We want to sell a radio-controlled compact track loader in 1/14 scale, finished and painted, to adults who run model building sites. They dig real sand and damp soil, and they expect working oil hydraulics and a clam bucket that opens like a jaw. Reckon on 300 a year. It's a premium product: buyers pay for metal and for things that really work, but we can't carry tooling that only pays off in the thousands.

It has to go into our standard carrying case, which has 320 mm of length, 170 mm of width and 175 mm of height for the machine, counting everything that sticks out. Keep it under 4 kg. With 10 N of sand in the bucket it should lift at least 180 mm, and take no more than 2 seconds over it at full stick. Up there the bucket must still be out ahead of the tracks and tip at least 30° nose-down, so that it can load a truck parked in front. The jaw should open 45° or more. Lift, tilt and jaw must each work on their own. Driving speed: 0.1 m/s or better, steering by the tracks.

It runs on the pack our customers already own: 7.4 V, 800 mAh, 55 x 30 x 14 mm, with an XT30 plug. They should be able to swap it without taking the body apart, and get a quarter of an hour of ordinary digging from it. If the radio signal drops out, everything has to stop.

---

**What the site asks of the machine**

The hard case is 10 N in the bucket through 180 mm of lift, in 2 s, from a small battery. The second is digging: the tracks push the bucket into sand, and that push passes through the links. Sand and damp call for stainless steel, brass and painted aluminium. At 300 a year I choose processes that need jigs and programs; only the tracks need a mould.

**Getting the bucket up and still out in front**

1. **Four-bar arms.** A plain arm hinged at the rear tower, at the same height, has a radius of 189 mm. After 180 mm of lift its tip is only 6 mm ahead of the tracks. I use a front link of 73.2 mm and a rear link of 40.3 mm instead. The bucket pivot then rises about 200 mm and ends some 34 mm ahead of the tracks. The price is that the arms turn by about 63° on the way up, so the driver has to level the bucket.

2. **Cylinder bore 6.5 mm, relief at 2.4 MPa.** One lift cylinder pushes π/4 x 6.5² x 2.4 = 80 N. The pair gives 159 N over a 42 mm stroke. At the worst point I estimate 21 N at the bucket, less 6 N for the loader's own weight and 3 N for friction, which leaves 12 N. A 6 mm bore would leave about 9 N and fail. The rod's weakest section is its 1.5 mm undercut: 80 / 1.77 = 45 MPa, low for stainless steel. All six cylinders share base, piston, gland and rod eye; only barrels and rods differ.

3. **Aluminium arms, milled from solid.** Each arm steps inward by 14 mm between tower and bucket, and has forks for the front link and the lift cylinder. Steel would weigh 2.9 times as much, and that weight comes off the payload. Two cross tubes keep the sides in step. A channel of 8 x 2.8 mm inside each arm takes three 2.5 mm hoses side by side.

4. **Clam bucket.** The jaw hinges at the top of the blade, with its cylinders behind the blade, away from the sand. Four screws hold the bucket to its carrier. A quick hitch would add weight at the worst place.

**Oil: enough flow, little waste**

5. **One gear pump.** Lifting takes 2 x 33.2 x 42 = 2,790 mm³, so 2 s needs 0.084 L/min. Gears of module 0.4 with 21 teeth, 2 mm wide, move 42 mm³ a turn; at 3,300 rpm that is 0.14 L/min. The surplus covers leakage. A bigger pump would only heat the oil: this one already makes 2.4 MPa x 0.14 L/min = 5.6 W on the relief valve. The gears have 0.03 mm of end play, because that gap is part of the seal between pressure and suction.

6. **Three rotary spools, each turned by a servo.** A reversible pump for each function would need no spools, but it takes three pump motors, and make-up valves as well because the rods make the cylinder ends unequal. Notches 0.4 mm wide meter the oil before the main flats open. Centred spools shut the ports and all but hold the load.

7. **Valve above pump, on one bracket.** Set behind the pump, the valve would add about 34 mm and bring the length to 322 mm, over the case's 320. Stacked, both fit under the rear deck and are piped on the bench.

**Driving within the width**

8. **Right-angle gear motors, lying lengthwise.** Straight motors end to end would need about 122 mm across. A 170 mm case less two 32 mm tracks leaves 106 mm. The tub is 68 mm wide inside.

9. **Sprocket and track.** The sprocket has 16 teeth, and the track's pitch line runs on it at 15.35 mm radius. At 80 rpm that gives 96.4 x 80 / 60 = 129 mm/s. Motor torque of 0.4 Nm pulls 26 N per track. Two woven polyester plies carry it, each rated 60 N at 1% stretch, so they stretch about 0.2% and the lugs keep the sprocket's pitch. The front idler sits in a slide, tightened by an M3 jack bolt and clamped by two screws.

**Power and access**

10. **Battery behind a hinged rear door.** One M2 latch screw opens it. Two foam pads on the door hold the pack in its pocket. A 10 A fuse sits above it. The radio and both speed controllers stand on a shelf over the drive motors.

**How the pieces are made**

- Tub, towers, cab, bucket, track frames: laser-cut stainless 304, mostly 1 to 2 mm, bent and welded where needed, then painted. Tabs locate the tub's plates; pivot holes are reamed in line after welding.
- Arms and links: milled 6061, with round inside corners and fork floors that suit a disc cutter.
- Wheels, headed pins, spools: turned stainless, but for the arm-tip and jaw pins, which are blackened C45 and, like the mild-steel tip tube, must be kept oiled; for damp soil they should become stainless. Rods and plain pins: stainless bright bar, ground. Axles, pistons and glands: turned brass.
- Barrels: stainless tube, honed, with lead-ins so that the O-rings aren't cut.
- Pump body: milled, chamber and shaft holes in one set-up. Gears: hobbed, case-hardened, faces ground.
- Valve block: milled brass; the spool bores are reamed last.
- Seat, step, rear door, battery tray, shelf: sintered nylon, as a mould wouldn't pay at this number.
- Tracks: compression-moulded rubber over the plies, in their running shape.
- Bought: motors, servos, electronics but for the lamp boards, seals, hose fittings, screws, hinges.

**Order of assembly**

1. Weld and paint the tub, tank, carrier and bucket; build and test the cylinders.
2. Fit the sound unit, battery tray and drive motors, then the track frames and sprockets.
3. Drop in the tank, then the bracket with pump, valve and servos; pipe them to the tank.
4. Fit the shelf and electronics, wire them, and centre the servos. Fit and tension the tracks.
5. Fit deck and cab.
6. Pin on front links, lift cylinders, rear links, arms, carrier and bucket. Run the hoses with slack at every pivot.
7. Fit battery and rear door. Fill, bleed, and set the relief valve.

**Check against the brief**

| Target | Verdict |
|---|---|
| 320 x 170 x 175 mm | Met: 287.9 x 150.2 x 156.5 mm, over bolt ends and beacon |
| Under 4 kg | Met on the calculated 3.5 kg; to be weighed |
| 10 N in the bucket | About 12 N estimated at the worst point; narrow, to be tested. Losses in valve and hoses, not yet taken off, must stay under 0.23 MPa |
| 180 mm lift | Met: about 200 mm |
| 2 s | Without levelling, 1.2 s on displacement, an estimated 1.4 to 1.7 s with leakage; to be tested |
| Ahead of tracks, 30° tip | Met: about 34 mm and 40° at full height |
| Jaw 45° | Met: about 58° |
| Three separate functions | Met: one spool each |
| 0.1 m/s | Met at rated motor speed: 0.13 m/s; one motor per track steers |
| Battery fit and access | Access met: one screw. The pocket's play is only 0.6 mm on 55 and 0.3 on 30: owners' packs to be measured |
| Quarter of an hour | Not shown: 5.9 Wh lasts 18 min at 20 W, but 9 min at the full 40 W, and less with the low-voltage cut-off; mean draw to be worked out, then tested |
| Stop on signal loss | Relies on the receiver's fail-safe settings; to be tested. Raised arms still settle |
| Sand and damp | Not shown: the glands need wipers, and the links' strength must be worked out for the tracks' push, 52 N at most |
| 300 a year, premium | No high-volume tooling; not costed |

**Weak spots still open**

- With the gears' end play at its widest and the oil above about 40 °C, pump flow may fall under 0.1 L/min at relief pressure. Lifting and levelling (2,790 + 780 mm³) in 2 s needs 0.107, so the end play must be narrowed.
- The spools seal metal to metal, so raised arms settle slowly once the pump is off. The lift cylinders need a lock valve, unless the buyer allows it.
- With the pump running and the spools centred, all its flow heats the oil. The driver should switch it off by radio; the oil's temperature is still to be calculated.
- There is no oil filter, so filling must be clean; a strainer should go into the tank.
- The bucket's teeth and side cutters are unhardened stainless and will wear in sand; a hardened steel should replace it.
- The sound unit sits on the floor under a motor, where it is awkward to reach.

design.py (build123d, millimetres) builds the pieces and their assembly, and ends with product, the parts list, where each made piece names the folder of its shop programs. Its other words: bodies: what moves as one, the first standing still; joins: how the copies of a body hold; joints: a tree, each at 0 in the pose drawn; stops: copies that meet at the end of a range; loops: pins that close a linkage; couples: gears, screws, belts and cables; springs: their two ends; cables: drawn only; order: each copy with the way it comes from, and how far; show: about six seconds of the product at work; digs: goes into the ground; carries: the load of its use; yearly: how many are made in a year; spec: the ratings, loads, sizes and flows of such a product; tolerances: datums, sizes and fits that matter, by piece. Part 1 of 4:

FILE: design.py
"""Radio-controlled hydraulic track loader with a clam bucket, 1/14 scale. The front is -x, the left side -y."""
from math import acos, asin, atan2, cos, degrees, dist, pi, radians, sin, sqrt, tan

from build123d import *


def polar(point, length, angle):
    return point[0] + length * cos(radians(angle)), point[1] + length * sin(radians(angle))


def heading(start, end):
    return degrees(atan2(end[1] - start[1], end[0] - start[0]))


# Points are (x, z) in the side view; a corner's third number is its radius. Widths are from the middle plane
SIDES = (-1, 1)
PITCH = {1.6: 0.35, 2: 0.4, 2.5: 0.45, 3: 0.5, 4: 0.7, 5: 0.8}
CLEAR = {1.6: 1.8, 2: 2.4, 2.5: 2.9}
PLATE, SHEET, THIN = 2, 1.5, 1
PIN, FIT, PRESS, PLAY, END_FLOAT = 4, 0.05, 0.03, 0.3, 0.4
CLIP_ROOT, CLIP_W, PIN_TIP = 3.2, 0.65, 1  # the groove of a DIN 6799 clip
INSERT, PILOT = 3, 1.3  # holes in printed pieces for M2 inserts and thread-forming M1.6 screws

# Pivots
LINK_FOOT, LINK_HEAD = (-9, 72.5), (64, 78)
REAR_FOOT, REAR_HEAD = (109, 100.5), (90, 136)
LIFT_FOOT, LIFT_HEAD = (99, 40.5), (67, 103)
TILT_FOOT, TILT_HEAD, ARM_TIP = (-43, 71), (-64.3, 23), (-59, 13)
JAW_FOOT, JAW_HEAD, JAW_HINGE = (-70, 9.5), (-79, 60.5), (-84, 47.5)

# Chassis
TUB, TOWER, NOSE, SILL = 36, 54, -38, 69.5
INSIDE = TUB - PLATE
DROP_IN = INSIDE - 0.2  # what drops into the painted tub
BELLY, BELLY_ANGLE, BELLY_RUN = (93.5, 21), 20, 35
TAIL, TAIL_LEAN = (126, 35.5), 7
FENDER, FENDER_R, FENDER_NOSE, FENDER_SWEEP = (57, 34.5), 34.5, 43, 88
FLOOR_TABS, BELLY_TABS, TAB = (5, 55), (10, 29), 6
TOWER_TABS, TOWER_BACK = ((7.5, 15.5), (34, 54)), 63
LUG_X, LUG_Z, LATCH = (-24.5, -4), 68, (130, 68)
DECK, DECK_SLOPE, DECK_RUN, DECK_BOLTS = (76, 115), 9, 40, [(79, 108), (95, 105.5)]
SEAT_BOLTS, TANK_BOLT, BRACKET_BOLTS = [(1.5, 64), (41.5, 64)], (-29, 53.5), [(86.5, 30), (86, 42)]
STEP = [(-40, 53.6), (-34, 48), (-26, 48), (-26, 56.5), (-33, 56.5), (-40, 55)]
GUARD, GUARD_SCREWS = 4, [(19, -20), (19, 20)]
HOSE_WINDOW, HOSE_SLOT, SWITCH, EXHAUST = (103, 72), (26, 14), (12, 19), (-15, -4.2)
BACK_FACE, BACK_HINGES = 138, (12, 50)  # the hinges are on the right
BOARD_X, BOARD_Y, BOARD_BOLTS, BOARD_SEAT, LAMP_BOARD = 134, -22, (60.5, 66), 6, 1.6
TAIL_LAMPS = [(-27, 84), (27, 84)]
LEAF, KNUCKLE, LEAF_HOLE, HINGE_LONG = 0.5, 1, 4.5, 8

# Cab
CAB, ROOF, CAB_BACK, MESH, RAIL = INSIDE + SHEET, 149.5, 60, 0.6, 1.2
ROOF_LINE = [(-3, 146.5), (27, ROOF), (50, ROOF), (59, 146.3)]
HEADER_BOLT, ROOF_BOLTS, WALL_BOLTS = (-7.5, 142.8), [(5.5, 143.4), (43, 145.6)], [(56.2, 142.6), (56.2, 115)]
SPOT, SPOT_DEPTH, SUNK_BOLTS = 5, 0.3, [HEADER_BOLT, *ROOF_BOLTS, *WALL_BOLTS]  # shallow spot faces
CAB_BOLTS, RAIL_BOLT = [(-14, 76.5), (58, 93)], (-4.5, 110)
GRILLE = [(-10, 81.5, 3), (45, 82.7, 3), (58.8, 130, 8), (54, 141.3, 4), (30, 143, 80), (6.3, 141.8, 3)]
GRILLE_BOLTS = [(-6, 84), (42.8, 85), (52, 139), (8, 139.2)]
GRILLE_PITCH, GRILLE_BAR, GRILLE_LEAN = 4.75, 1.1, 15
SKYLIGHT, SKYLIGHT_BOLTS = 12.5, (19, 34)
DOOR_HINGE, DOOR_LEAN, DOOR_HINGES, DOOR_SPAN = (-5.5, 120), 10.5, (-28, 0), (-41.5, 17)
DOOR_BOW, DOOR_WING = 6.5, 25
DOOR_START = polar((0, KNUCKLE - INSIDE), KNUCKLE, DOOR_WING)
DOOR_KNEE = DOOR_START[1] + (DOOR_START[0] + DOOR_BOW) / tan(radians(DOOR_WING))
MAGNET, DOOR_CATCH = (5, 2), (SHEET - DOOR_BOW, 10, DOOR_SPAN[0] + 5)
KNOB, KNOB_THREAD, KNOB_AT = 6, 3.2, (*polar((-DOOR_BOW, -DOOR_KNEE), 10, 90 - DOOR_WING), -30)  # by the door's free edge
BEACON_X, BEACON, BEACON_FEET, BEACON_BASE, BEACON_BOARD = 39, (25.5, 14), 15, 2, 0.8
HEAD_LAMPS, HEAD_LAMP_Z, LAMP_WIRES = (-26, 26), 141.3, (56.5, 27)
PAD_PITCH, BEACON_PAD, LAMP_PADS = 3.6, (-1.8, 0), [(20.4, 3 * row - 3) for row in range(5)]  # the plus pad of each pair of wires

# Running gear
TRACK_Y, TRACK_W, BELT, TREAD, TREADS, LUG_W = 56, 32, 3, 2.5, 28, 6.4
SPROCKET, SPROCKET_R, TEETH, GAP_ANGLE = (58.5, 42.7), 15.1, 16, 76
PLY, PLY_W, PLY_Y = 0.5, 10, 10  # two woven bands in the track's inner face carry its pull and keep its pitch
GUIDE_W, GUIDE_DEPTH, SPROCKET_GAP, IDLER_GAP, GAP_SINK = LUG_W + 0.6, 2.7, 3.9, 3.2, 0.6
IDLER_R, REAR_IDLER_R, ROLLER_R, ROLLER_PITCH = 12.5, 11, 8.2, 19
IDLER, REAR_IDLER = (-32, TREAD + BELT + IDLER_R), (75.5, TREAD + BELT + REAR_IDLER_R)
ROLLERS = [(-4.5 + k * ROLLER_PITCH, TREAD + BELT + ROLLER_R) for k in range(4)]
AXLES = [IDLER, *ROLLERS, REAR_IDLER]
FRAME_IN, FRAME_OUT, HUB_W, COVER = TUB + PLATE, 66.5, 20.6, 0.5
AXLE, AXLE_BAR, AXLE_THREAD, SHOULDER = 5, 7, 5.5, FRAME_OUT - FRAME_IN - HUB_W - 2 * PLAY
SLIDE, SLIDE_SCREWS, TAKE_UP = [(-35.5, 10.7), (-13.5, 21.7)], [(x, IDLER[1]) for x in (-26, -17)], 4  # carries the front idler
JACK, JACK_THREAD, JACK_BORE, GUIDE_PIN = 30, 7, 3.2, 2.5  # an M3 bolt through the slide bears on the first roller's axle and tightens the track
FRAME_COVERS, FRAME_COVER_BOLTS = [(14, 34), (33, 39.5)], [(-2.4, -4.4), (2.4, 4.4)]
IDLER_COVER_BOLTS = [(-28, 12.5), (-18, 14), (-18, 26)]
FRAME_SCREWS = [(-29, 41), FRAME_COVERS[0]]  # the front one stands above the track's treads
HUB_SEAT, HUB_RECESS, HUB_CIRCLE, HUB_BOLTS = 19, 2, 15, 10
MOTOR_SHAFT, MOTOR_SQUARE, SPROCKET_W, SPROCKET_HUB, SPROCKET_BOSS, SPROCKET_SCREW = 6, 17, 8, 16, 13, -10
MOTOR_SCREWS = [polar(SPROCKET, MOTOR_SQUARE / sqrt(2), 45 + 90 * k) for k in range(4)]

# Loader
ARM_Y, EYE_W, RELIEF = 45, 5, 0.8
FORK = EYE_W + 2 * PLAY
ARM_W = FORK + 2 * PLATE
CRANK, CRANK_FOOT, CRANK_OUT, CRANK_IN, SLOT_R = 14, 27, 65, 60.5, 16
ARM_SLOTS = [polar(LIFT_HEAD, 11.5, -25), polar(LINK_HEAD, 11.5, 255)]  # the forks have the round floor of a disc cutter
REAR_SLOT, REAR_W, REAR_BOSS = polar(REAR_HEAD, 10, 150), 15.6, 0.9
REAR_TUBE, TIP_TUBE, REAR_SEAT, TIP_SEAT = (104, 125.5), (-54.3, 19.6), 8, 6
LINK_W, COVER_BOLTS = 7, [(103, 132.3), (98, 128.3), (109.6, 122.8)]
COUPLER, COUPLER_W, COUPLER_NOSE, COUPLER_BOLT = (-41.5, 89), 7, 10, (-36.5, 83)
COUPLER_SLOT, COUPLER_SLOT_W, COUPLER_SLOT_DEPTH = [(-44, 85), (-44, 86.5)], 1.5, 1
CHANNEL, CHANNEL_W, CHANNEL_DEPTH = [(88, 126), (68, 125), (48, 108.1), (-10, 88.1)], 8, 2.8  # for three hoses, on the inside of each arm
STRAP_ANGLE, STRAP_BOLT = heading(*CHANNEL[:1:-1]), 5.6
STRAPS = [polar(CHANNEL[-1], along, STRAP_ANGLE) for along in (10, 55)]
STRAP_BOLTS = [polar(strap, side * STRAP_BOLT, STRAP_ANGLE + 90) for strap in STRAPS for side in SIDES]
TILT_Y = ARM_Y - CRANK - ARM_W - PLAY
KNEE_DEPTH = 10  # of the knee shaft's blind seat in the left arm; it is drawn out through the right one
KEEPER, KEEPER_ANGLE = 5.5, {"lift head": 66, "lift foot": 0, "jaw foot": 90, "jaw head": heading(JAW_HEAD, JAW_HINGE)}

# Bucket
BUCKET, BLADE, BLADE_LEAN, BLADE_TOP, BLADE_EDGE = 73, (-76, 5), 9, 46, (-84.7, 0.1)
JAW_OUT = BUCKET - SHEET - 0.5
JAW_Y = JAW_OUT - PLATE - FORK / 2
LIP, LIP_BEVEL, JAW_BACK, TOOTH_TIP, TOOTH_W, TOOTH_BOLTS = -135, 20, -85.5, -145.5, 5, (-130, -125)
BEVEL = [(LIP, 0.3), (LIP + (SHEET - 0.3) / tan(radians(LIP_BEVEL)), SHEET)]
TOOTH_Y = [19 * (k - 3.5) for k in range(8)]
EAR_SCREWS, CYLINDER_LUG = [(-85.5, 54), (-90.8, 45.5)], 1
CARRIER_SCREWS = [(y, z) for y in (-8, 8) for z in (5.5, 26)]
DISTRIBUTOR, DISTRIBUTOR_Z, GALLERY, DISTRIBUTOR_BOLTS, PORT_THREAD = (6, 24, 12), 39.5, 3, [(-7, 0), (7, 0)], 3.5

# Cylinders: all six share base, piston, gland and eye; ports are M3 for 2.5 mm hose
BORE, BARREL, ROD, GLAND, CORD = 6.5, 8, 3, 10, 1
BASE_PORT, BASE_FLAT, BASE_TOP, SPIGOT, PISTON, STUB = 5.2, 3.2, 8, 2.5, 4, 3.8
GLAND_THREAD, GLAND_PORT, GLAND_FLAT, GLAND_SEAL, GLAND_TOP, EYE = 7, 2.9, 4.4, 5.7, 7.5, 6
GLAND_ROOM, GLAND_RELIEF, BASE_BORE = (3.6, 4), (BARREL + 0.1, 1.5), 1.5  # diameter, length
GROOVE_W, GROOVE, RUN_OUT = 1.4, 0.85 * CORD, 1
LEAD_IN = 0.2, 0.6  # for the O-rings, on barrels and rods: a side, length
KNEE_IN, KNEE_OUT = (TILT_Y + side * (BARREL / 2 + PLAY) for side in SIDES)
CYLINDERS = {  # foot, head, y, stroke, length when closed
    "Lift": (LIFT_FOOT, LIFT_HEAD, ARM_Y, 42, 70.2), "Tilt": (TILT_FOOT, TILT_HEAD, TILT_Y, 20, 50), "Jaw": (JAW_FOOT, JAW_HEAD, JAW_Y, 12.5, 40.7)}
STUD, BANJO, SLEEVE, SLEEVE_Z, NIPPLE = 2.5, 4.5, 9, 2.7, 6
HOSE, RETURN_HOSE, SUCTION_HOSE, LARGE_STUD, LARGE_NIPPLE = 2.5, 4, 5, 5, 10  # bores 1.5, 2.5 and 3

# Tank, pump and valve
TANK, TANK_SIZE = (-16, BELLY[1] + PLATE + 20), (20, 40)
FILLER, NECK, TANK_RETURN, TANK_SUCTION = (-2, 20), 8, 6, -13
BRACKET_X, BRACKET_FOOT, WIRE_WINDOW, WIRE_SLOT = 79.5, 24, (13, 31), (24, 8)
PUMP_Y, PUMP_Z, PUMP_W, PUMP_T, PUMP_COVER = -13, 42, 25, 10, 4
MODULE, GEAR_TEETH, GEAR_W, PUMP_SHAFT, PUMP_PORT, PUMP_SEAL = 0.4, 21, 2, 3, 3.3, 6.6  # 42 mm3 a turn, 0.14 L/min: the arms rise in 1.5 s
GEAR_GAP, DRIVE_BORE, DRIVE_FLAT, IDLE_BORE = MODULE * GEAR_TEETH, 3.04, 1.25, 3.05
GEAR_PLAY = 0.03  # end play of the gears, small so that the pump keeps its flow in warm oil
CHAMBER_R, CHAMBER_DEPTH = MODULE * (GEAR_TEETH + 2) / 2 + 0.04, GEAR_W + GEAR_PLAY
BUSH, LIP_SEAL, SEAL_ROOM, DRAIN = (4.5, 4), (8, 3), (6.5, 3.9), (1.2, 2.6)  # diameter, length
PUMP_SCREWS, PUMP_FEET, PUMP_INLET, SUCTION_BORE, SUCTION_WELL = [(x, y) for y in (0, 10) for x in (-9.5, 9.5)], (-5, 13.5), 5, 3, 5
VALVE_X, SPOOL_Z, VALVE, VALVE_FOOT = 92, 80, (24, 53, 16), 23
SPOOL, SPOOL_FIT, SPOOL_FLAT, SPOOL_SEAL, SPOOL_END, SPOOL_Y = 5, 0.01, 1.7, 2, 20.5, (-12.5, 0, 12.5)
SPOOL_MOUTH, SPOOL_DEPTH = 5.7, SPOOL_END + 0.5  # the bores are blind, and lead in at 30 degrees: no O-ring passes a port
SPOOL_DISC, SPOOL_NECK, SPOOL_HEAD = 11.5, 1.1, 2.7
HORN, HORN_TOP, HORN_PIN, HORN_SLOT = 5, 9.6, 1.5, 1.55  # a pin in the servo's horn turns the spool by a radial slot, and leaves it free to centre itself
NOTCH_W, NOTCH_FLOOR, NOTCHES = 0.4, 2.25, [90 * side + 35 * hand for side in SIDES for hand in SIDES]  # they meter the oil from 12 to 25 degrees
PRESSURE_X, SERVICE_X, RETURN_X, SERVO_HOLES = 5.5, 12, 18.5, (-8.5, 19.5)
SPOOL_GROOVES = [(SPOOL_SEAL, SPOOL - 2 * GROOVE, GROOVE_W)] + [(z, 2.8, 2.5) for z in (PRESSURE_X, RETURN_X)]  # place, root, width
SPOOL_FLATS = {-1: (PRESSURE_X, SERVICE_X + 1.5), 1: (SERVICE_X - 1.5, SPOOL_DEPTH)}
OILWAY, SERVICE_BORE, PLUG_THREAD, RELIEF_THREAD, RELIEF_ROOM = 2.5, 1.5, 3.8, 5.5, 3.3
RELIEF_Y, RELIEF_SEAT, RELIEF_BORE, BALL, SPRING_D, SPRING_WIRE, SPRING_FITTED, SPRING_FREE = 19.5, 9, 1.5, 2.5, 2.8, 0.4, 9, 11.3
BALL_X = RELIEF_SEAT + sqrt(BALL**2 - RELIEF_BORE**2) / 2
SPRING_X = BALL_X + sqrt(BALL**2 - (SPRING_D - 2 * SPRING_WIRE) ** 2) / 2
WIRE_CLIPS = [(119, INSIDE, 55), (BACK_FACE - SHEET, 17, 57)]  # on each side of the rear door's hinge
BATTERY, BATTERY_AT = (14, 55, 30), (115.5, 0, 35.5)  # a two-cell 800 mAh pack
BATTERY_BACK, PAD = BATTERY_AT[0] + BATTERY[0] / 2, (8, 8, 3)  # the door squeezes two foam pads by 1 against it
PLUG_SIZE, FUSE_SIZE = (5.2, 21, 10.2), (10, 38)  # an XT30 pair on the battery's back, and the holder of a 5 x 20 fuse above it
BATTERY_PLUG, FUSE = (BATTERY_BACK + PLUG_SIZE[0] / 2, -16, 53), (127, 73.5)
GEARBOX, MOTOR_CAN = 24, 21
SHELF, SHELF_X, SHELF_Z = (58, 62), 33, SPROCKET[1] + GEARBOX / 2  # on the drive motors, for the radio and the controllers

# Frames of the slanted parts
UP = (Align.CENTER, Align.CENTER, Align.MIN)
DOWN = (Align.CENTER, Align.CENTER, Align.MAX)
SIDE_VIEW, TO_REAR, TO_FRONT, FLIP = Rot(90, 0, 0), Rot(0, 90, 0), Rot(0, -90, 0), Rot(180, 0, 0)


def frame(point, lean=0, y=0):
    return Pos(point[0], y, point[1]) * Rot(0, lean, 0)


ON_BELLY, ON_TAIL, ON_DECK = frame(BELLY, -BELLY_ANGLE), frame(TAIL, -TAIL_LEAN), frame(DECK, DECK_SLOPE)
ON_BLADE, ON_DOOR = frame(BLADE, -BLADE_LEAN), frame(DOOR_HINGE, DOOR_LEAN)
ON_ROOF = frame(ROOF_LINE[0], -heading(*ROOF_LINE[:2]))
ON_VALVE, ON_TANK, ON_BEACON = frame((VALVE_X, SPOOL_Z)), frame(TANK), frame((BEACON_X, ROOF))
ON_PUMP = frame((BRACKET_X + PLATE + PUMP_W / 2, PUMP_Z), y=PUMP_Y) * SIDE_VIEW
ON_DISTRIBUTOR = ON_BLADE * Pos(DISTRIBUTOR[0] / 2, 0, DISTRIBUTOR_Z)
BACK_AXES = [ON_TAIL * Pos(KNUCKLE, TUB + KNUCKLE, z) for z in BACK_HINGES]
DOOR_AXES = [ON_DOOR * Pos(0, KNUCKLE - INSIDE, z) for z in DOOR_HINGES]
BACK_LEAVES = [[axis * Rot(0, 0, turn) for axis in BACK_AXES] for turn in (90, -90)]  # fixed, moving
DOOR_LEAVES = [[axis * Rot(0, 0, turn) * FLIP for axis in DOOR_AXES] for turn in (0, 90 + DOOR_WING)]
LEAF_SEAT = Pos(LEAF_HOLE, KNUCKLE, 0) * SIDE_VIEW
HINGE_BOLTS = [(p.X, p.Z) for p in ((leaf * LEAF_SEAT).position for leaf in DOOR_LEAVES[0])]
ON_CATCH = ON_DOOR * Pos(DOOR_CATCH) * TO_FRONT
ON_KNOB = ON_DOOR * Pos(KNOB_AT) * Rot(0, 0, -DOOR_WING) * TO_FRONT
PAD_SEATS = [Pos(BATTERY_BACK + PAD[2] - 1, side * 12, BATTERY_AT[2] + 7) * TO_FRONT for side in SIDES]


def on_tail(along, off=0):
    return polar(polar(TAIL, along, 90 + TAIL_LEAN), off, TAIL_LEAN)


def on_blade(along, off=0):
    return polar(polar(BLADE, along, 90 + BLADE_LEAN), off, BLADE_LEAN)


def keeper_bolt(pivot, name):
    return polar(pivot, KEEPER, KEEPER_ANGLE[name])


def blended(runs):
    """The face inside straight runs, each led into the next by an arc."""
    with BuildSketch() as sketch:
        with BuildLine():
            for run, following in zip(runs, runs[1:] + runs[:1]):
                line = Line(*run)
                if dist(run[1], following[0]) > 1e-6:
                    TangentArc(run[1], following[0], tangent=line % 1)
        make_face()
    return sketch.sketch


def rounded(corners):
    """A polygon whose corners are (x, y) or (x, y, radius)."""
    edges = list(zip(corners, corners[1:] + corners[:1]))
    ways = [heading(*edge) for edge in edges]
    backs = [sum(corner[2:]) * abs(tan(radians(ways[k] - ways[k - 1]) / 2)) for k, corner in enumerate(corners)]
    return blended([(polar(a, backs[k], ways[k]), polar(b, -backs[(k + 1) % len(edges)], ways[k])) for k, (a, b) in enumerate(edges)])


def wrapped(circles):
    """A band led anticlockwise round circles (x, y, r); one with a negative r lies outside it."""
    edges = list(zip(circles, circles[1:] + circles[:1]))
    normals = [heading(a, b) + degrees(asin((a[2] - b[2]) / dist(a[:2], b[:2]))) - 90 for a, b in edges]
    return blended([(polar(a, a[2], normal), polar(b, b[2], normal)) for (a, b), normal in zip(edges, normals)])


def folded(points, thickness, radius=None):
    """The section of a bent sheet: points run anticlockwise along its outside."""
    with BuildSketch() as sketch:
        with BuildLine():
            FilletPolyline(*points, radius=(radius or thickness) + thickness)
            offset(amount=thickness, side=Side.LEFT)
        make_face()
    return sketch.sketch


def channel(half, depth, thickness):
    """The section of a sheet with both edges bent down."""
    return folded([(half, -depth), (half, 0), (-half, 0), (-half, -depth)], thickness)


def holes(points, diameter):
    with Locations(*points):
        Circle(diameter / 2, mode=Mode.SUBTRACT)


def bores(places, diameter, depth):
    with Locations(*places):
        Cylinder(diameter / 2, depth, align=DOWN, mode=Mode.SUBTRACT)


def tapped(places, size, depth):
    """Blind threads, drilled two pitches deeper."""
    bores(places, size, depth)
    bores(places, size - PITCH[size], depth + 2 * PITCH[size])


def turned(*profile):
    """Revolves a half section of (diameter, z) about z."""
    with BuildPart() as part:
        with BuildSketch(Plane.XZ):
            Polygon(*[(d / 2, z) for d, z in profile], align=None)
        revolve(axis=Axis.Z)
    return part.part


def outward(points, y):
    """Places whose z points out of the machine's sides, the left ones first."""
    return [Pos(x, side * y, z) * Rot(-90 * side, 0, 0) for side in SIDES for x, z in points]


# ---------------------------------------------------------------- chassis


def make_tub_side():
    with BuildPart() as part:
        with BuildSketch():
            add(rounded([(NOSE, BELLY[1]), BELLY, polar(BELLY, BELLY_RUN, BELLY_ANGLE), (*on_tail(69.5), 3), (75, 111, 2),
                         (51, SILL), (-23, SILL, 2), (-31.5, 60, 6), (NOSE, 36, 10)]))
            for origin, angle, tabs in (((0, BELLY[1]), 0, FLOOR_TABS), (BELLY, BELLY_ANGLE, BELLY_TABS)):
                with Locations(*[polar(origin, along, angle) for along in tabs]):
                    Rectangle(TAB + PLAY, 2 * PLATE, rotation=angle, mode=Mode.SUBTRACT)
            with Locations(HOSE_WINDOW):
                SlotOverall(*HOSE_SLOT, rotation=90, mode=Mode.SUBTRACT)
            holes([REAR_FOOT, LIFT_FOOT], PIN)
            holes([SPROCKET], 12.2)
            holes(MOTOR_SCREWS, CLEAR[2])
            holes(FRAME_SCREWS, 2)
            holes([*SEAT_BOLTS, TANK_BOLT, *BRACKET_BOLTS, *DECK_BOLTS], CLEAR[1.6])
        extrude(amount=PLATE / 2, both=True)
    return part.part


def make_floor():
    with BuildPart() as part:
        with BuildSketch(Plane.XZ):
            add(folded([(NOSE, BELLY[1]), BELLY, polar(BELLY, BELLY_RUN - 0.5, BELLY_ANGLE)], PLATE))
        extrude(amount=INSIDE, both=True)
        with Locations(*[Pos(x, 0, BELLY[1]) for x in FLOOR_TABS], *[ON_BELLY * Pos(x, 0) for x in BELLY_TABS]):
            Box(TAB, 2 * TUB, PLATE, align=UP)
        bores([ON_BELLY * Pos(x, y, PLATE) for x, y in GUARD_SCREWS], CLEAR[2], PLATE)
    return part.part

def make_tower_plate():
    with BuildPart() as part:
        with BuildSketch():
            add(rounded([(63, 70), (63, TAIL[1]), TAIL, (*on_tail(68), 8), (108, 108, 10), (96.8, 102.5, 9), (86, 70, 18)]))
            holes([FENDER], 2 * FENDER_R)
            for start, end in TOWER_TABS:
                with Locations(on_tail((start + end) / 2)):
                    Rectangle(2 * PLATE, end - start + PLAY, rotation=TAIL_LEAN, mode=Mode.SUBTRACT)
            holes([REAR_FOOT, LIFT_FOOT], PIN)
            holes([keeper_bolt(LIFT_FOOT, "lift foot")], 1.6)
        extrude(amount=PLATE / 2, both=True)
    return part.part


def make_tower_back(hinged):
    """x runs outward from the tub, y up the tail."""
    with BuildPart() as part:
        with BuildSketch():
            Rectangle(TOWER - TUB, TOWER_BACK, align=Align.MIN)
            for start, end in TOWER_TABS:
                with Locations((0, start)):
                    Rectangle(TOWER + PLATE - TUB, end - start, align=Align.MIN)
            if hinged:
                holes([(KNUCKLE + LEAF_HOLE, z) for z in BACK_HINGES], 1.6)
        extrude(amount=PLATE / 2, both=True)
    return part.part


def make_tower_boss():
    with BuildPart() as part:
        Cylinder(5, 0.8, align=UP)
        Hole(PIN / 2)
    return part.part


def make_fender(side):
    with BuildPart() as part:
        with BuildSketch(Plane.XZ.offset(-side * (TUB + TOWER) / 2)):
            with BuildLine():
                CenterArc(FENDER, FENDER_R, 90, -FENDER_SWEEP)
                offset(amount=THIN, side=Side.LEFT)
            make_face()
        extrude(amount=(TOWER - TUB) / 2, both=True)
        with BuildSketch(Plane.XY.offset(FENDER[1] + FENDER_R)):
            add(rounded([(FENDER_NOSE, side * TUB), (FENDER[0], side * TUB), (FENDER[0], side * TOWER), (FENDER[0] - 2, side * TOWER), (FENDER_NOSE, side * (TUB + 2))]))
        extrude(amount=THIN)
    return part.part


def make_lug_cheek():
    with BuildPart() as part:
        with BuildSketch():
            add(rounded([(LUG_X[0], LUG_Z), (LUG_X[1], LUG_Z), (LUG_X[1], 77.5, 4.5), (-11, 77.5, 5), (LUG_X[0], 70.5, 2)]))
            holes([LINK_FOOT], PIN)
        extrude(amount=PLATE / 2, both=True)
    return part.part


def make_lug_shelf():
    with BuildPart() as part:
        Box(LUG_X[1] - LUG_X[0], ARM_Y + ARM_W / 2 - TUB, PLATE, align=DOWN)
    return part.part


def make_latch_lug():
    reach = (frame(LATCH, -TAIL_LEAN).inverse() * ON_TAIL).position.X
    with BuildPart() as part:
        with BuildSketch():
            add(rounded([(reach, -3), (2.7, -3, 2), (2.7, 3, 2), (reach, 3)]))
            holes([(0, 0)], CLEAR[2])
        extrude(amount=PLATE / 2, both=True)
    return part.part


def make_belly_guard():
    with BuildPart() as part:
        with BuildSketch():
            with Locations((BELLY_RUN / 2 + 1, 0)):
                RectangleRounded(BELLY_RUN - 2, 2 * INSIDE, 3)
        extrude(amount=-GUARD)
        with Locations(*[Pos(x, y, -GUARD) * FLIP for x, y in GUARD_SCREWS]):
            CounterSinkHole(CLEAR[2] / 2, 2.25, counter_sink_angle=90)
    return part.part


def make_step():
    with BuildPart() as part:
        with BuildSketch(Plane.XZ):
            add(rounded(STEP))
        extrude(amount=DROP_IN - PLATE, both=True)
        bores(outward([TANK_BOLT], DROP_IN - PLATE), PILOT, 5)
    return part.part


def make_deck():
    edge = DROP_IN - 2 * SHEET
    with BuildPart() as part:
        with BuildSketch(Plane.XZ):
            add(folded([(DECK_RUN, -10), (DECK_RUN, 0), (-1, 0), polar((-1, 0), 21, 248)], SHEET))
        extrude(amount=edge - 0.5, both=True)
        with BuildSketch(Plane.YZ.offset(1.5)):
            add(channel(DROP_IN, 9.5, SHEET))
        extrude(amount=23)
        with BuildSketch():
            with Locations((SWITCH[0], -10)), GridLocations(1, 5, 1, 7):
                SlotOverall(15, 2)  # vents
            with Locations(SWITCH):
                Rectangle(12.9, 19.2)
        extrude(amount=-SHEET, mode=Mode.SUBTRACT)
        bores([ON_DECK.inverse() * p for p in outward(DECK_BOLTS, DROP_IN)] + [Pos(DECK_RUN, *EXHAUST) * TO_REAR], 1.6, SHEET)
    return part.part


def make_exhaust():
    return turned((CLEAR[1.6], 0), (5, 0), (5, 6), (3.6, 6), (3.6, 1.5), (CLEAR[1.6], 1.5))


def make_rear_door():
    profile = [on_tail(-2.3, 0.3), (139.7, 33.5, 8), (140, 49, 4), (BACK_FACE, 52, 4), (BACK_FACE, 70.5, 4), (135.3, 73, 2), (134, 97.3, 4), on_tail(66, 0.3)]
    cavity = [on_tail(-0.8, -1), (BACK_FACE - SHEET, 35, 6), (BACK_FACE - SHEET, 69.5), (133.5, 72), (132.5, 96, 3), on_tail(64.8, -1)]
    with BuildPart() as part:
        with BuildSketch(Plane.XZ):
            add(rounded(profile))
        extrude(amount=TUB, both=True)
        rim = [edge for face in part.faces().filter_by(Plane.XZ) for edge in face.edges().sort_by(SortBy.LENGTH)[:-1]]
        fillet(rim, 1.2)
        with BuildSketch(Plane.XZ):
            add(rounded(cavity))
        extrude(amount=TUB - SHEET, both=True, mode=Mode.SUBTRACT)
        with BuildSketch(Plane.YZ.offset(132)):  # lamp housings
            with Locations(*TAIL_LAMPS):
                RectangleRounded(12, 15.5, 1.5)
        extrude(amount=5.2)
        bores([Pos(132, y, z) * TO_FRONT for y, z in TAIL_LAMPS], 3.1, 6)
        with BuildSketch(Plane.YZ.offset(130)):  # vents
            with Locations((0, 84)), GridLocations(1, 4, 1, 4):
                SlotOverall(34, 2)
        extrude(amount=8, mode=Mode.SUBTRACT)
        with Locations(frame(LATCH, -TAIL_LEAN, -TUB) * SIDE_VIEW * Pos(-2, 0)):  # latch recess
            Box(11.2, 11, 8.5, align=DOWN)
            with Locations((-1, 0)):
                Box(12.4, 8, PLATE, align=DOWN, mode=Mode.SUBTRACT)
        bores(outward([LATCH], INSIDE)[:1], INSERT, 5)
        with Locations(Pos(BOARD_X, BOARD_Y, sum(BOARD_BOLTS) / 2) * TO_REAR):  # seat of the lamp board
            Box(9.5, 4, BOARD_SEAT, align=UP)
        bores([Pos(BOARD_X, BOARD_Y, z) * TO_FRONT for z in BOARD_BOLTS], CLEAR[1.6], BOARD_SEAT)
        with Locations(*PAD_SEATS):  # ribs that keep the battery in its tray
            Box(PAD[0], 2, BACK_FACE - BATTERY_BACK - PAD[2], align=DOWN)
            Box(*PAD[:2], SHEET, align=DOWN)
        seats = [leaf * LEAF_SEAT for leaf in BACK_LEAVES[1]]
        with Locations(*seats):
            Box(7, HINGE_LONG + 2, 6.5, align=DOWN)
            Box(7, HINGE_LONG + 1, 3, align=UP, mode=Mode.SUBTRACT)
        bores(seats, PILOT, 4.5)
    return part.part


# ---------------------------------------------------------------- cab


def make_cab_side(side):
    with BuildPart() as part:
        with BuildSketch():
            add(rounded([(-18, SILL), (50.4, SILL), (66, 96.5, 5), (66, 121, 10), (59.5, 146, 3), (48, ROOF, 30), (27, ROOF, 80), (-11.3, 145.7, 2.5), (-2, 127.5, 6)]))
            add(rounded([(-2, 84), (39, 85), (43.5, 88.5), (56, 130, 6), (53.5, 135.5), (48.5, 139.5), (30, 140.5, 80), (11.5, 139.8), (7, 135.5), (-5, 87.5)]), mode=Mode.SUBTRACT)
            with Locations((23.5, 112.5)):
                Rectangle(2.5, 60, rotation=-GRILLE_LEAN)  # mullion
            holes([*SUNK_BOLTS, *CAB_BOLTS], CLEAR[1.6])
            holes([*GRILLE_BOLTS, RAIL_BOLT], 1.6)
            with Locations((50, 80)):
                SlotOverall(8, 1.5, rotation=65, mode=Mode.SUBTRACT)
            if side < 0:
                holes(HINGE_BOLTS, 1.6)
        extrude(amount=SHEET / 2, both=True)
        with Locations(*[(*bolt, -side * SHEET / 2) for bolt in SUNK_BOLTS]):
            Cylinder(SPOT / 2, 2 * SPOT_DEPTH, mode=Mode.SUBTRACT)
    return part.part


def make_grille():
    slant, size = tan(radians(GRILLE_LEAN)), GRILLE_PITCH - GRILLE_BAR
    with BuildSketch() as field:
        offset(rounded(GRILLE), amount=-2)
        holes(GRILLE_BOLTS + HINGE_BOLTS[:1], 4.4)
    cell = rounded([(0, 0), (size, 0), (size * (1 + slant), size), (size * slant, size)])
    cells = [Pos(-6.6 + (column + row * slant) * GRILLE_PITCH, 84.3 + row * GRILLE_PITCH) * cell for row in range(12) for column in range(11)]
    openings = [face.outer_wire() for cell in cells for face in (cell & field.sketch or Sketch()).faces() if face.area > 5]
    with BuildPart() as part:
        with BuildSketch(Plane.XY.offset(-MESH / 2)):
            add(Face(rounded(GRILLE).wire(), openings))
            holes(GRILLE_BOLTS, CLEAR[1.6])
            holes(HINGE_BOLTS[:1], 2.4)  # clears the tip of the lower hinge's bolt
        extrude(amount=MESH)
    return part.part


def make_roof():
    with BuildPart() as part:
        with BuildSketch(Plane.XZ):
            add(folded(ROOF_LINE[::-1], SHEET))
        extrude(amount=INSIDE, both=True)
        for facet, bolt in zip((ON_ROOF, frame(ROOF_LINE[1])), ROOF_BOLTS):
            tab = facet * Pos((facet.inverse() * frame(bolt)).position.X, 0)
            with Locations(*[tab * Pos(0, side * INSIDE) for side in SIDES]):
                Box(9, 7, 4, mode=Mode.SUBTRACT)
            with BuildSketch(tab * Plane.YZ.location):
                add(channel(INSIDE, 7, SHEET))
            extrude(amount=3, both=True)
        with BuildSketch(ON_ROOF * Pos(SKYLIGHT, 0)):
            RectangleRounded(15, 30, 2)
            with GridLocations(*SKYLIGHT_BOLTS, 2, 2):
                Circle(0.8)
        extrude(amount=-SHEET, mode=Mode.SUBTRACT)
        bores(outward(ROOF_BOLTS, INSIDE), 1.6, SHEET)
        bores([ON_BEACON * Pos(side * BEACON_FEET / 2, 0) for side in SIDES], CLEAR[1.6], SHEET)
        bores([ON_BEACON], 3.5, SHEET)
    return part.part


def make_roof_grille():
    with BuildPart() as part:
        with BuildSketch():
            RectangleRounded(SKYLIGHT_BOLTS[0] + 4, SKYLIGHT_BOLTS[1] + 4, 2)
            with GridLocations(3.8, 3.8, 4, 8):
                Rectangle(3, 3, mode=Mode.SUBTRACT)
            with GridLocations(*SKYLIGHT_BOLTS, 2, 2):
                Circle(CLEAR[1.6] / 2, mode=Mode.SUBTRACT)
        extrude(amount=MESH)
    return part.part


def make_cab_wall():
    back = Plane((CAB_BACK, 0, 0), x_dir=(0, -1, 0))
    with BuildPart() as part:
        with BuildSketch(back.offset(97.5)):
            add(channel(INSIDE, 7, SHEET))
        extrude(amount=47.2)
        with BuildSketch(Plane.YZ.offset(CAB_BACK)):
            with Locations((0, 128)):
                RectangleRounded(48, 24, 4)  # rear window
        extrude(amount=-SHEET, mode=Mode.SUBTRACT)
        bores(outward(WALL_BOLTS, INSIDE), 1.6, SHEET)
    return part.part


def make_header():
    with BuildPart() as part:
        with BuildSketch(Plane.XZ):
            add(rounded([(-10.8, 145.6, 1), (-7.6, 138.5), (-3.3, 138.5), (-3.3, 146.4)]))
        extrude(amount=INSIDE, both=True)
        bores([Pos(-3, y, HEAD_LAMP_Z) * TO_REAR for y in HEAD_LAMPS], 3.1, 8)
        bores(outward([HEADER_BOLT], INSIDE), PILOT, 6)
    return part.part


def make_seat_insert():
    """Floor, seat, levers and lap bar in one piece."""
    with BuildPart() as part:
        with BuildSketch(Plane.XZ):
            add(rounded([(-17, SILL - 1.5), (49.5, SILL - 1.5), (62, 90), (62, 96.5), (55, 96.5), (55, 89.5), (59.5, 89.5), (48.5, SILL), (-10, SILL), (-10, 78.5), (-16, 78.5)]))
        extrude(amount=INSIDE, both=True)
        with Locations(*outward(SEAT_BOLTS, INSIDE)):
            Box(6, 9, 7, align=DOWN)
        with BuildSketch(Plane.XZ.offset(INSIDE - 1), Plane.XZ.offset(1 - INSIDE)):  # cheeks that carry the cab
            add(rounded([(-16, 64), (47, 64), (62, 90), (55, 90), (44, 80), (-16, 78.5)]))
        extrude(amount=1, both=True)
        with Locations(ON_DOOR * Pos(DOOR_CATCH[0] + 2, 0, DOOR_SPAN[0] + 2)):  # door stop
            Box(4, 28, 16)
        bores([ON_CATCH], MAGNET[0] + 0.2, MAGNET[1])
        with BuildSketch(Plane.XZ):
            add(rounded([(12, SILL), (42, SILL), (43, 110, 2), (36.5, 110, 2), (33, 84, 3), (10, 85.5, 3)]))
        extrude(amount=16, both=True)
        with BuildSketch(Plane.XZ):
            add(rounded([(14, SILL - 2), (40, SILL - 2), (40, 81), (13, 82.5)]))
        extrude(amount=14, both=True, mode=Mode.SUBTRACT)
        with BuildSketch(Plane.XZ):
            add(rounded([(37.5, 109), (42, 109), (42, 118, 2), (36.5, 118, 2)]))
        extrude(amount=8, both=True)
        with BuildSketch(Plane.XZ):
            add(rounded([(40, 104), (54, 117, 1), (52, 119.5, 1), (39, 108)]))
        extrude(amount=20, both=True)
        with Locations(*[(9, side * 24, SILL) for side in SIDES]):
            Cylinder(1.5, 18, align=UP)
            with Locations((0, 0, 16)):
                Cylinder(2.5, 6, align=UP)
        bores([ON_TANK * Pos(*FILLER, 40)], 10, 20)
        bores([(*LAMP_WIRES, 97)], 4, 22)
        bores(outward(SEAT_BOLTS + CAB_BOLTS, INSIDE), PILOT, 5.5)
        with Locations(*[(20, side * INSIDE, SILL) for side in SIDES]):  # what goes into the tub is narrower
            Box(80, 2 * (INSIDE - DROP_IN), 12, align=DOWN, mode=Mode.SUBTRACT)
    return part.part


def make_cab_door():
    edge = polar(DOOR_START, 1.5, 90 + DOOR_WING)
    with BuildPart() as part:
        with BuildSketch(Plane.XY.offset(DOOR_SPAN[0])):
            add(folded([(edge[0], -edge[1]), (-DOOR_BOW, -DOOR_KNEE), (-DOOR_BOW, DOOR_KNEE), edge], SHEET, 12))
        extrude(amount=DOOR_SPAN[1] - DOOR_SPAN[0])
        bores([ON_DOOR.inverse() * leaf * LEAF_SEAT for leaf in DOOR_LEAVES[1]] + [ON_DOOR.inverse() * ON_KNOB], CLEAR[1.6], SHEET)
        bores([Pos(DOOR_CATCH) * TO_REAR], MAGNET[0] + 0.2, SHEET)
    return part.part


def make_door_knob():
    with BuildPart() as part:
        add(turned((0, 0), (3.5, 0), (3.5, 3), (KNOB, 4), (KNOB, KNOB - 0.5), (KNOB - 1, KNOB), (0, KNOB)))
        tapped([FLIP], 1.6, KNOB_THREAD)
    return part.part


def make_handrail():
    with BuildPart() as part:
        with BuildSketch():
            add(rounded([(-4.5, 109.2), (-4.5, 110.8), (-13.7, 113), (-13.7, 117.3, 0.4), (-14.9, 117.3, 0.4), (-22.7, 86, 4), (-14.7, 76), (-13.4, 77), (-21, 86.3, 3), (-14.8, 111.6)]))
            with Locations(RAIL_BOLT, CAB_BOLTS[0]):
                Circle(2.1)
            holes([RAIL_BOLT, CAB_BOLTS[0]], CLEAR[1.6])
        extrude(amount=RAIL / 2, both=True)
    return part.part


def beacon_outline(inset):
    x, y = BEACON[0] / 2 - inset, BEACON[1] / 2 - inset
    return rounded([(a * u, b * v, 1) for a, b, way in ((1, 1, 1), (-1, 1, -1), (-1, -1, 1), (1, -1, -1)) for u, v in ((x, y - 3), (x - 4, y))[::way]])


def make_beacon_base():
    with BuildPart() as part:
        with BuildSketch(Plane.XY.offset(BEACON_BASE)):
            add(beacon_outline(0))
        extrude(amount=-1.4)
        with GridLocations(BEACON_FEET, 1, 2, 1):
            Cylinder(2.3, BEACON_BASE, align=UP)
            Hole(CLEAR[1.6] / 2)
        Hole(2.5)
    return part.part


def make_beacon_board():  # six side-view LEDs shine out along each long edge
    with BuildPart() as part:
        with BuildSketch():
            add(beacon_outline(1.2))
            holes([(side * BEACON_FEET / 2, 0) for side in SIDES], CLEAR[1.6])
        extrude(amount=BEACON_BOARD)
    return part.part


def make_beacon_lens():
    with BuildPart() as part:
        with BuildSketch():
            add(beacon_outline(0))
        extrude(amount=5)
        fillet(part.edges().group_by(Axis.Z)[-1], 0.8)
        with BuildSketch():
            add(beacon_outline(0.9))
        extrude(amount=4.1, mode=Mode.SUBTRACT)
        posts = [Pos(side * BEACON_FEET / 2, 0, BEACON_BOARD) for side in SIDES]
        with Locations(*posts):
            Cylinder(1.8, 3.6, align=UP)
        bores([post * FLIP for post in posts], PILOT, 3.3)
    return part.part


def make_lamp_board():
    with BuildPart() as part:
        with BuildSketch():
            with Locations((12, 4.5)):
                RectangleRounded(32, 20, 1)
            holes([(0, z - sum(BOARD_BOLTS) / 2) for z in BOARD_BOLTS], CLEAR[1.6])
        extrude(amount=LAMP_BOARD)
    return part.part


# ---------------------------------------------------------------- running gear


def track_outline(off):
    wheels = [(*IDLER, IDLER_R), (*REAR_IDLER, REAR_IDLER_R), (*SPROCKET, SPROCKET_R), (67, -145.5, 200)]  # the last is the arch of the top run
    return wrapped([(x, z, r + off) for x, z, r in wheels])


def make_track_ply():
    with BuildPart() as part:
        with BuildSketch():
            add(track_outline(PLY))
            add(track_outline(0), mode=Mode.SUBTRACT)
        extrude(amount=PLY_W / 2, both=True)
    return part.part


def make_track():  # moulded in its running shape, and not as a round ring
    """It bends about its plies, so the lugs are spaced along them, at the sprocket's pitch."""
    pitch_line, outer, pitch_radius = track_outline(PLY / 2).wire(), track_outline(BELT).wire(), SPROCKET_R + PLY / 2
    lugs = round(pitch_line.length * TEETH / (2 * pi * pitch_radius))
    first = pitch_line.param_at_point(polar(SPROCKET, pitch_radius, GAP_ANGLE))

    def along(wire, u):
        return Pos(wire @ (u % 1)) * Rot(0, 0, heading((0, 0), tuple(wire % (u % 1))))

    with BuildPart() as part:
        with BuildSketch():
            add(track_outline(BELT))
            add(track_outline(0), mode=Mode.SUBTRACT)
        extrude(amount=TRACK_W / 2, both=True)
        with BuildSketch():
            with Locations(*[along(pitch_line, first + k / lugs) * Pos(0, GAP_SINK + PLY / 2) for k in range(lugs)]):
                Circle(1.65)
        extrude(amount=LUG_W / 2, both=True)
        for side in SIDES:
            with BuildSketch():
                with Locations(*[along(outer, (k + side / 4) / TREADS) for k in range(TREADS)]):
                    Polygon((-3.7, 1.2), (-2.5, -TREAD - 0.5), (2.5, -TREAD - 0.5), (3.7, 1.2), align=None)
                add(track_outline(BELT + TREAD), mode=Mode.INTERSECT)
            extrude(amount=side * TRACK_W / 2)
            add(Pos(0, 0, side * PLY_Y) * make_track_ply(), mode=Mode.SUBTRACT)
    return part.part


def make_inner_plate():
    with BuildPart() as part:
        with BuildSketch():
            add(wrapped([(-32, 17, 6.5), (REAR_IDLER[0], 17, 6.5), (*SPROCKET, 15.5), (*FRAME_SCREWS[0], 3.2)]))
            holes([SPROCKET], 12.2)
            holes(MOTOR_SCREWS + FRAME_SCREWS, CLEAR[2])
            holes(AXLES[1:], CLEAR[2.5])
            with Locations(*SLIDE_SCREWS):
                SlotCenterToCenter(TAKE_UP, CLEAR[2.5], mode=Mode.SUBTRACT)
        extrude(amount=PLATE / 2, both=True)
    return part.part


def cover_bolts():
    return [(x + dx, z + dz) for x, z in FRAME_COVERS for dx, dz in FRAME_COVER_BOLTS] + IDLER_COVER_BOLTS

def make_outer_plate():
    with BuildPart() as part:
        with BuildSketch():
            add(rounded([(-38.5, 10.3, 5), (82, 10.3, 6), (82, 24.3, 6), (42.5, 24.3, 14), (38, 47.3, 3), (-38.5, 25, 5)]))
            holes(AXLES[1:], CLEAR[2.5])
            holes(FRAME_COVERS[:1], 5)  # key hole for the frame screw
            holes(cover_bolts(), 1.6)
            with Locations(IDLER):
                SlotCenterToCenter(TAKE_UP, GUIDE_PIN + PLAY, mode=Mode.SUBTRACT)
        extrude(amount=SHEET / 2, both=True)
    return part.part


def make_idler_cover():
    with BuildPart() as part:
        with BuildSketch():
            add(rounded([(-38.5, 10.3, 5), (-15.5, 10.3, 1), (-15.5, 31.5, 1), (-38.5, 25, 5)]))
            holes(IDLER_COVER_BOLTS, CLEAR[1.6])
        extrude(amount=COVER / 2, both=True)
    return part.part


def make_frame_cover():
    with BuildPart() as part:
        with BuildSketch():
            RectangleRounded(10.5, 12, 2, rotation=12)
            holes(FRAME_COVER_BOLTS, CLEAR[1.6])
        extrude(amount=COVER / 2, both=True)
    return part.part


def make_axle():
    length = FRAME_OUT - FRAME_IN
    with BuildPart() as part:
        add(turned((0, 0), (AXLE_BAR, 0), (AXLE_BAR, SHOULDER), (AXLE - FIT, SHOULDER), (AXLE - FIT, length), (0, length)))
        tapped([Pos(0, 0, length), FLIP], 2.5, AXLE_THREAD)
    return part.part


def make_idler_axle():
    """Pressed into the slide; its tip runs in the outer plate's slot."""
    length = FRAME_OUT - FRAME_IN - 0.1
    return turned((0, 0.2), (PIN - 0.4, 0.2), (PIN + PRESS, 0.7), (PIN + PRESS, SHOULDER), (AXLE - FIT, SHOULDER), (AXLE - FIT, length),
                  (GUIDE_PIN, length), (GUIDE_PIN, length + SHEET - 0.1), (0, length + SHEET - 0.1))


def make_idler_slide():
    (front, bottom), (back, top) = SLIDE
    with BuildPart() as part:
        with BuildSketch():
            with Locations(((front + back) / 2, (bottom + top) / 2)):
                RectangleRounded(back - front, top - bottom, 1)
            holes([IDLER], PIN)
            holes(SLIDE_SCREWS, 2.5)
        extrude(amount=SHOULDER / 2, both=True)
        bores([Pos(front, ROLLERS[0][1]) * TO_FRONT], 3, JACK_THREAD)
        bores([Pos(back, ROLLERS[0][1]) * TO_REAR], JACK_BORE, back - front - JACK_THREAD)
    return part.part


def make_wheel(radius, width=18):
    """A roller or idler; the track's lugs run in its groove."""
    half = [(AXLE, HUB_W / 2), (8, HUB_W / 2), (8, width / 2), (2 * radius, width / 2), (2 * radius, GUIDE_W / 2), (2 * (radius - GUIDE_DEPTH), GUIDE_W / 2)]
    return turned(*half, *[(d, -z) for d, z in half[::-1]])


def make_front_idler():
    with BuildPart() as part:
        add(make_wheel(IDLER_R, 12))
        with BuildSketch():
            with PolarLocations(IDLER_R, TEETH, 180 / TEETH):
                SlotCenterToCenter(2 * GAP_SINK, IDLER_GAP)
        extrude(amount=HUB_W / 2, both=True, mode=Mode.SUBTRACT)
    return part.part


def make_sprocket():
    face = SPROCKET_W / 2
    with BuildPart() as part:
        add(turned((MOTOR_SHAFT, -SPROCKET_HUB), (SPROCKET_BOSS, -SPROCKET_HUB), (SPROCKET_BOSS, -face), (2 * SPROCKET_R, -face), (2 * SPROCKET_R, face),
                   (HUB_SEAT, face), (HUB_SEAT, face - HUB_RECESS), (MOTOR_SHAFT, face - HUB_RECESS)))
        with BuildSketch():
            with PolarLocations(SPROCKET_R, TEETH):
                SlotCenterToCenter(2 * GAP_SINK, SPROCKET_GAP)
        extrude(amount=face, both=True, mode=Mode.SUBTRACT)
        tapped([Pos(0, 0, face - HUB_RECESS) * p for p in PolarLocations(HUB_CIRCLE / 2, HUB_BOLTS)], 1.6, 3.2)
        bores([Pos(SPROCKET_BOSS / 2, 0, SPROCKET_SCREW) * TO_REAR], 3, 5)
    return part.part


def make_hub_cap():
    with BuildPart() as part:
        with BuildSketch():
            Circle((HUB_SEAT - PLAY) / 2)
            with PolarLocations(HUB_CIRCLE / 2, HUB_BOLTS):
                Circle(CLEAR[1.6] / 2, mode=Mode.SUBTRACT)
        extrude(amount=THIN)
    return part.part


# ---------------------------------------------------------------- loader

ARM_OUTLINE = [(-63.6, 9, 3), (-52.5, 9, 3), (-45.5, 30, 30), (-41.5, 45, 40), (-37, 68, 22), (-16, 77.5, 30), (42, 98, 10), (58.3, 98, 9),
               (60.5, 74.2, 3.3), (67.9, 74.2, 3.3), (65.2, 96.8, 2), (71.3, 98.8, 2.5), (77, 125, 18), (95.3, 133, 4), (93.3, 142.3, 4),
               (62.5, 133.3, 25), (44.2, 115.2, 6), (-41.5, 85.5, 2), (-49.7, 69.5, 15), (-56.5, 23, 16), (-63.6, 15, 3)]


def make_arm(side):
    """z runs along the pivots, outward on the left arm."""
    face, knee = ARM_W / 2, KNEE_OUT - ARM_Y
    inner, outer = ([(0, z - CRANK), (CRANK_FOOT, z - CRANK), (top, z), (150, z)] for top, z in ((CRANK_IN, -face), (CRANK_OUT, face)))
    with BuildPart() as part:
        with BuildSketch():
            add(rounded(ARM_OUTLINE))
        extrude(amount=2 * CRANK, both=True)
        with BuildSketch(Plane.YZ):
            Polygon(*inner, *outer[::-1], align=None)
        extrude(amount=100, both=True, mode=Mode.INTERSECT)
        with BuildSketch(Plane.XY.offset(face)):  # the web between the raised panels; their edges are square
            add(rounded([(-28, 72), (-20, 66), (46, 88), (46, 98), (22.3, 97.6, 2), (23, 102.3, 2), (44.2, 115.2), (44, 120), (-9, 100), (-6.5, 93), (-2.7, 88.5, 2)]))
            add(rounded([(40, 105.4, 2), (60, 105.4, 2), (62, 115.5, 30), (70, 126, 2), (66, 128, 2), (44, 111, 5)]))
            with Locations((11.8, 95.3)):
                SlotOverall(7, 4.4, rotation=19, mode=Mode.SUBTRACT)
        extrude(amount=-RELIEF, mode=Mode.SUBTRACT)
        with Locations((*TILT_FOOT, 0)):
            Cylinder(3, face + RELIEF, align=UP)
            Cylinder(3.5, -knee, align=DOWN)
        with BuildSketch(Plane.XY.offset(-face)):
            with BuildLine():
                offset(Polyline(*CHANNEL), CHANNEL_W / 2, mode=Mode.REPLACE)
            make_face()
        extrude(amount=CHANNEL_DEPTH, mode=Mode.SUBTRACT)
        tapped([Pos(*p, -face) * FLIP for p in STRAP_BOLTS], 1.6, 3.2)
        with Locations(*ARM_SLOTS):
            Cylinder(SLOT_R, FORK, mode=Mode.SUBTRACT)
        for points, size in (([ARM_TIP, LINK_HEAD, LIFT_HEAD, REAR_HEAD], PIN), ([TIP_TUBE], TIP_SEAT), ([COUPLER_BOLT], CLEAR[1.6])):
            with Locations(*points):
                Hole(size / 2)
        bores([Pos(*keeper_bolt(LIFT_HEAD, "lift head"), face)], 1.6, face)
        bores([Pos(*TILT_FOOT, face + RELIEF)], PIN, SPOT_DEPTH)
        bores([Pos(*TILT_FOOT, knee) * FLIP], PIN, KNEE_DEPTH if side < 0 else face + RELIEF - knee)
    return part.part if side < 0 else mirror(part.part, Plane.XY)


def make_hose_strap():
    with BuildPart() as part:
        with BuildSketch():
            SlotCenterToCenter(2 * STRAP_BOLT, 4)
            holes([(side * STRAP_BOLT, 0) for side in SIDES], CLEAR[1.6])
        extrude(amount=COVER / 2, both=True)
    return part.part


def make_front_link():
    length = dist(LINK_FOOT, LINK_HEAD)
    with BuildPart() as part:
        with BuildSketch():
            SlotCenterToCenter(length, LINK_W)
            holes([(-length / 2, 0), (length / 2, 0)], PIN)
        extrude(amount=EYE_W / 2, both=True)
        Box(length - 11.2, LINK_W, LINK_W)
        with BuildSketch(Plane.XY.offset(LINK_W / 2), Plane.XY.offset(-LINK_W / 2)):
            RectangleRounded(length - 15, 4, 1.6)
        extrude(amount=RELIEF, both=True, mode=Mode.SUBTRACT)
    return part.part


def make_rear_link():
    with BuildPart() as part:
        with BuildSketch():
            add(wrapped([(*REAR_FOOT, 6), (*REAR_TUBE, 7.6), (*REAR_HEAD, 6), (92.5, 121, -4.5)]))
        extrude(amount=REAR_W / 2, both=True)
        with Locations(REAR_FOOT, REAR_HEAD):
            Cylinder(5, REAR_W + 2 * REAR_BOSS)
            Hole(PIN / 2)
        with Locations(REAR_TUBE):
            Hole(REAR_SEAT / 2)
        with Locations(REAR_SLOT):
            Cylinder(SLOT_R, ARM_W + 2 * PLAY, mode=Mode.SUBTRACT)
        tapped([Pos(*p, 0) * turn * Pos(0, 0, REAR_W / 2) for p in COVER_BOLTS for turn in (Rot(), FLIP)], 1.6, 3.6)  # both faces: one link serves both sides
    return part.part


def make_link_cover():
    with BuildPart() as part:
        with BuildSketch():
            add(wrapped([(*COVER_BOLTS[0], 2), (*COVER_BOLTS[1], 2), (103.5, 124.8, 4.5), (*COVER_BOLTS[2], 2)]))
            holes(COVER_BOLTS, CLEAR[1.6])
            for radius, start, sweep in ((2.2, 50, 80), (3, 215, 110)):
                SlotArc(Edge.make_circle(radius, Plane(REAR_TUBE), start, start + sweep), THIN, mode=Mode.SUBTRACT)
        extrude(amount=THIN / 2, both=True)
    return part.part


def make_cross_tube(seat, shoulder, end):  # its ends are pressed into the two sides
    half = [(seat - 2, end), (seat - 0.4, end), (seat + PRESS, end - 0.5), (seat + PRESS, shoulder), (seat + 1, shoulder)]
    return turned(*half, *[(d, -z) for d, z in half[::-1]])


def make_rear_tube():
    return make_cross_tube(REAR_SEAT, ARM_Y - REAR_W / 2, ARM_Y + REAR_W / 2 - 3)


def make_tip_tube():
    return make_cross_tube(TIP_SEAT, ARM_Y - CRANK - ARM_W / 2, ARM_Y - CRANK + ARM_W / 2)


def make_knee_shaft():  # the tilt cylinders swing on it, each between its arm and a clip
    shank, left, right = PIN - FIT, KNEE_OUT + KNEE_DEPTH - 0.5, ARM_Y + ARM_W / 2 + RELIEF
    groove = [(shank, KNEE_IN - CLIP_W), (CLIP_ROOT, KNEE_IN - CLIP_W), (CLIP_ROOT, KNEE_IN), (shank, KNEE_IN)]
    return turned((0, -right), (shank - 0.6, -right), (shank, 0.3 - right), *[(d, -z) for d, z in groove[::-1]], *groove, (shank, left - 0.3), (shank - 0.6, left), (0, left))


def make_coupler():  # hose coupler and its bracket in one piece
    x, z = COUPLER
    with BuildPart() as part:
        with BuildSketch():
            add(rounded([(x - COUPLER_NOSE, z - 2.8), (-47, z - 2.8), (-47, 81.5, 2), (-33.5, 80, 2), (-33.5, 85.8, 2), (x, 85.8), (x, 93, 2), (-45.5, 93, 1), (-46.5, z + 2.8), (x - COUPLER_NOSE, z + 2.8)]))
            holes([COUPLER_BOLT], 1.6)
        extrude(amount=COUPLER_W / 2, both=True)
        with BuildSketch(*[Plane.XY.offset(side * COUPLER_W / 2) for side in SIDES]):
            SlotArc(Edge.make_line(*COUPLER_SLOT), COUPLER_SLOT_W)
        extrude(amount=COUPLER_SLOT_DEPTH, both=True, mode=Mode.SUBTRACT)
        bores([Pos(x, z) * TO_REAR], 3, COUPLER_NOSE)
    return part.part
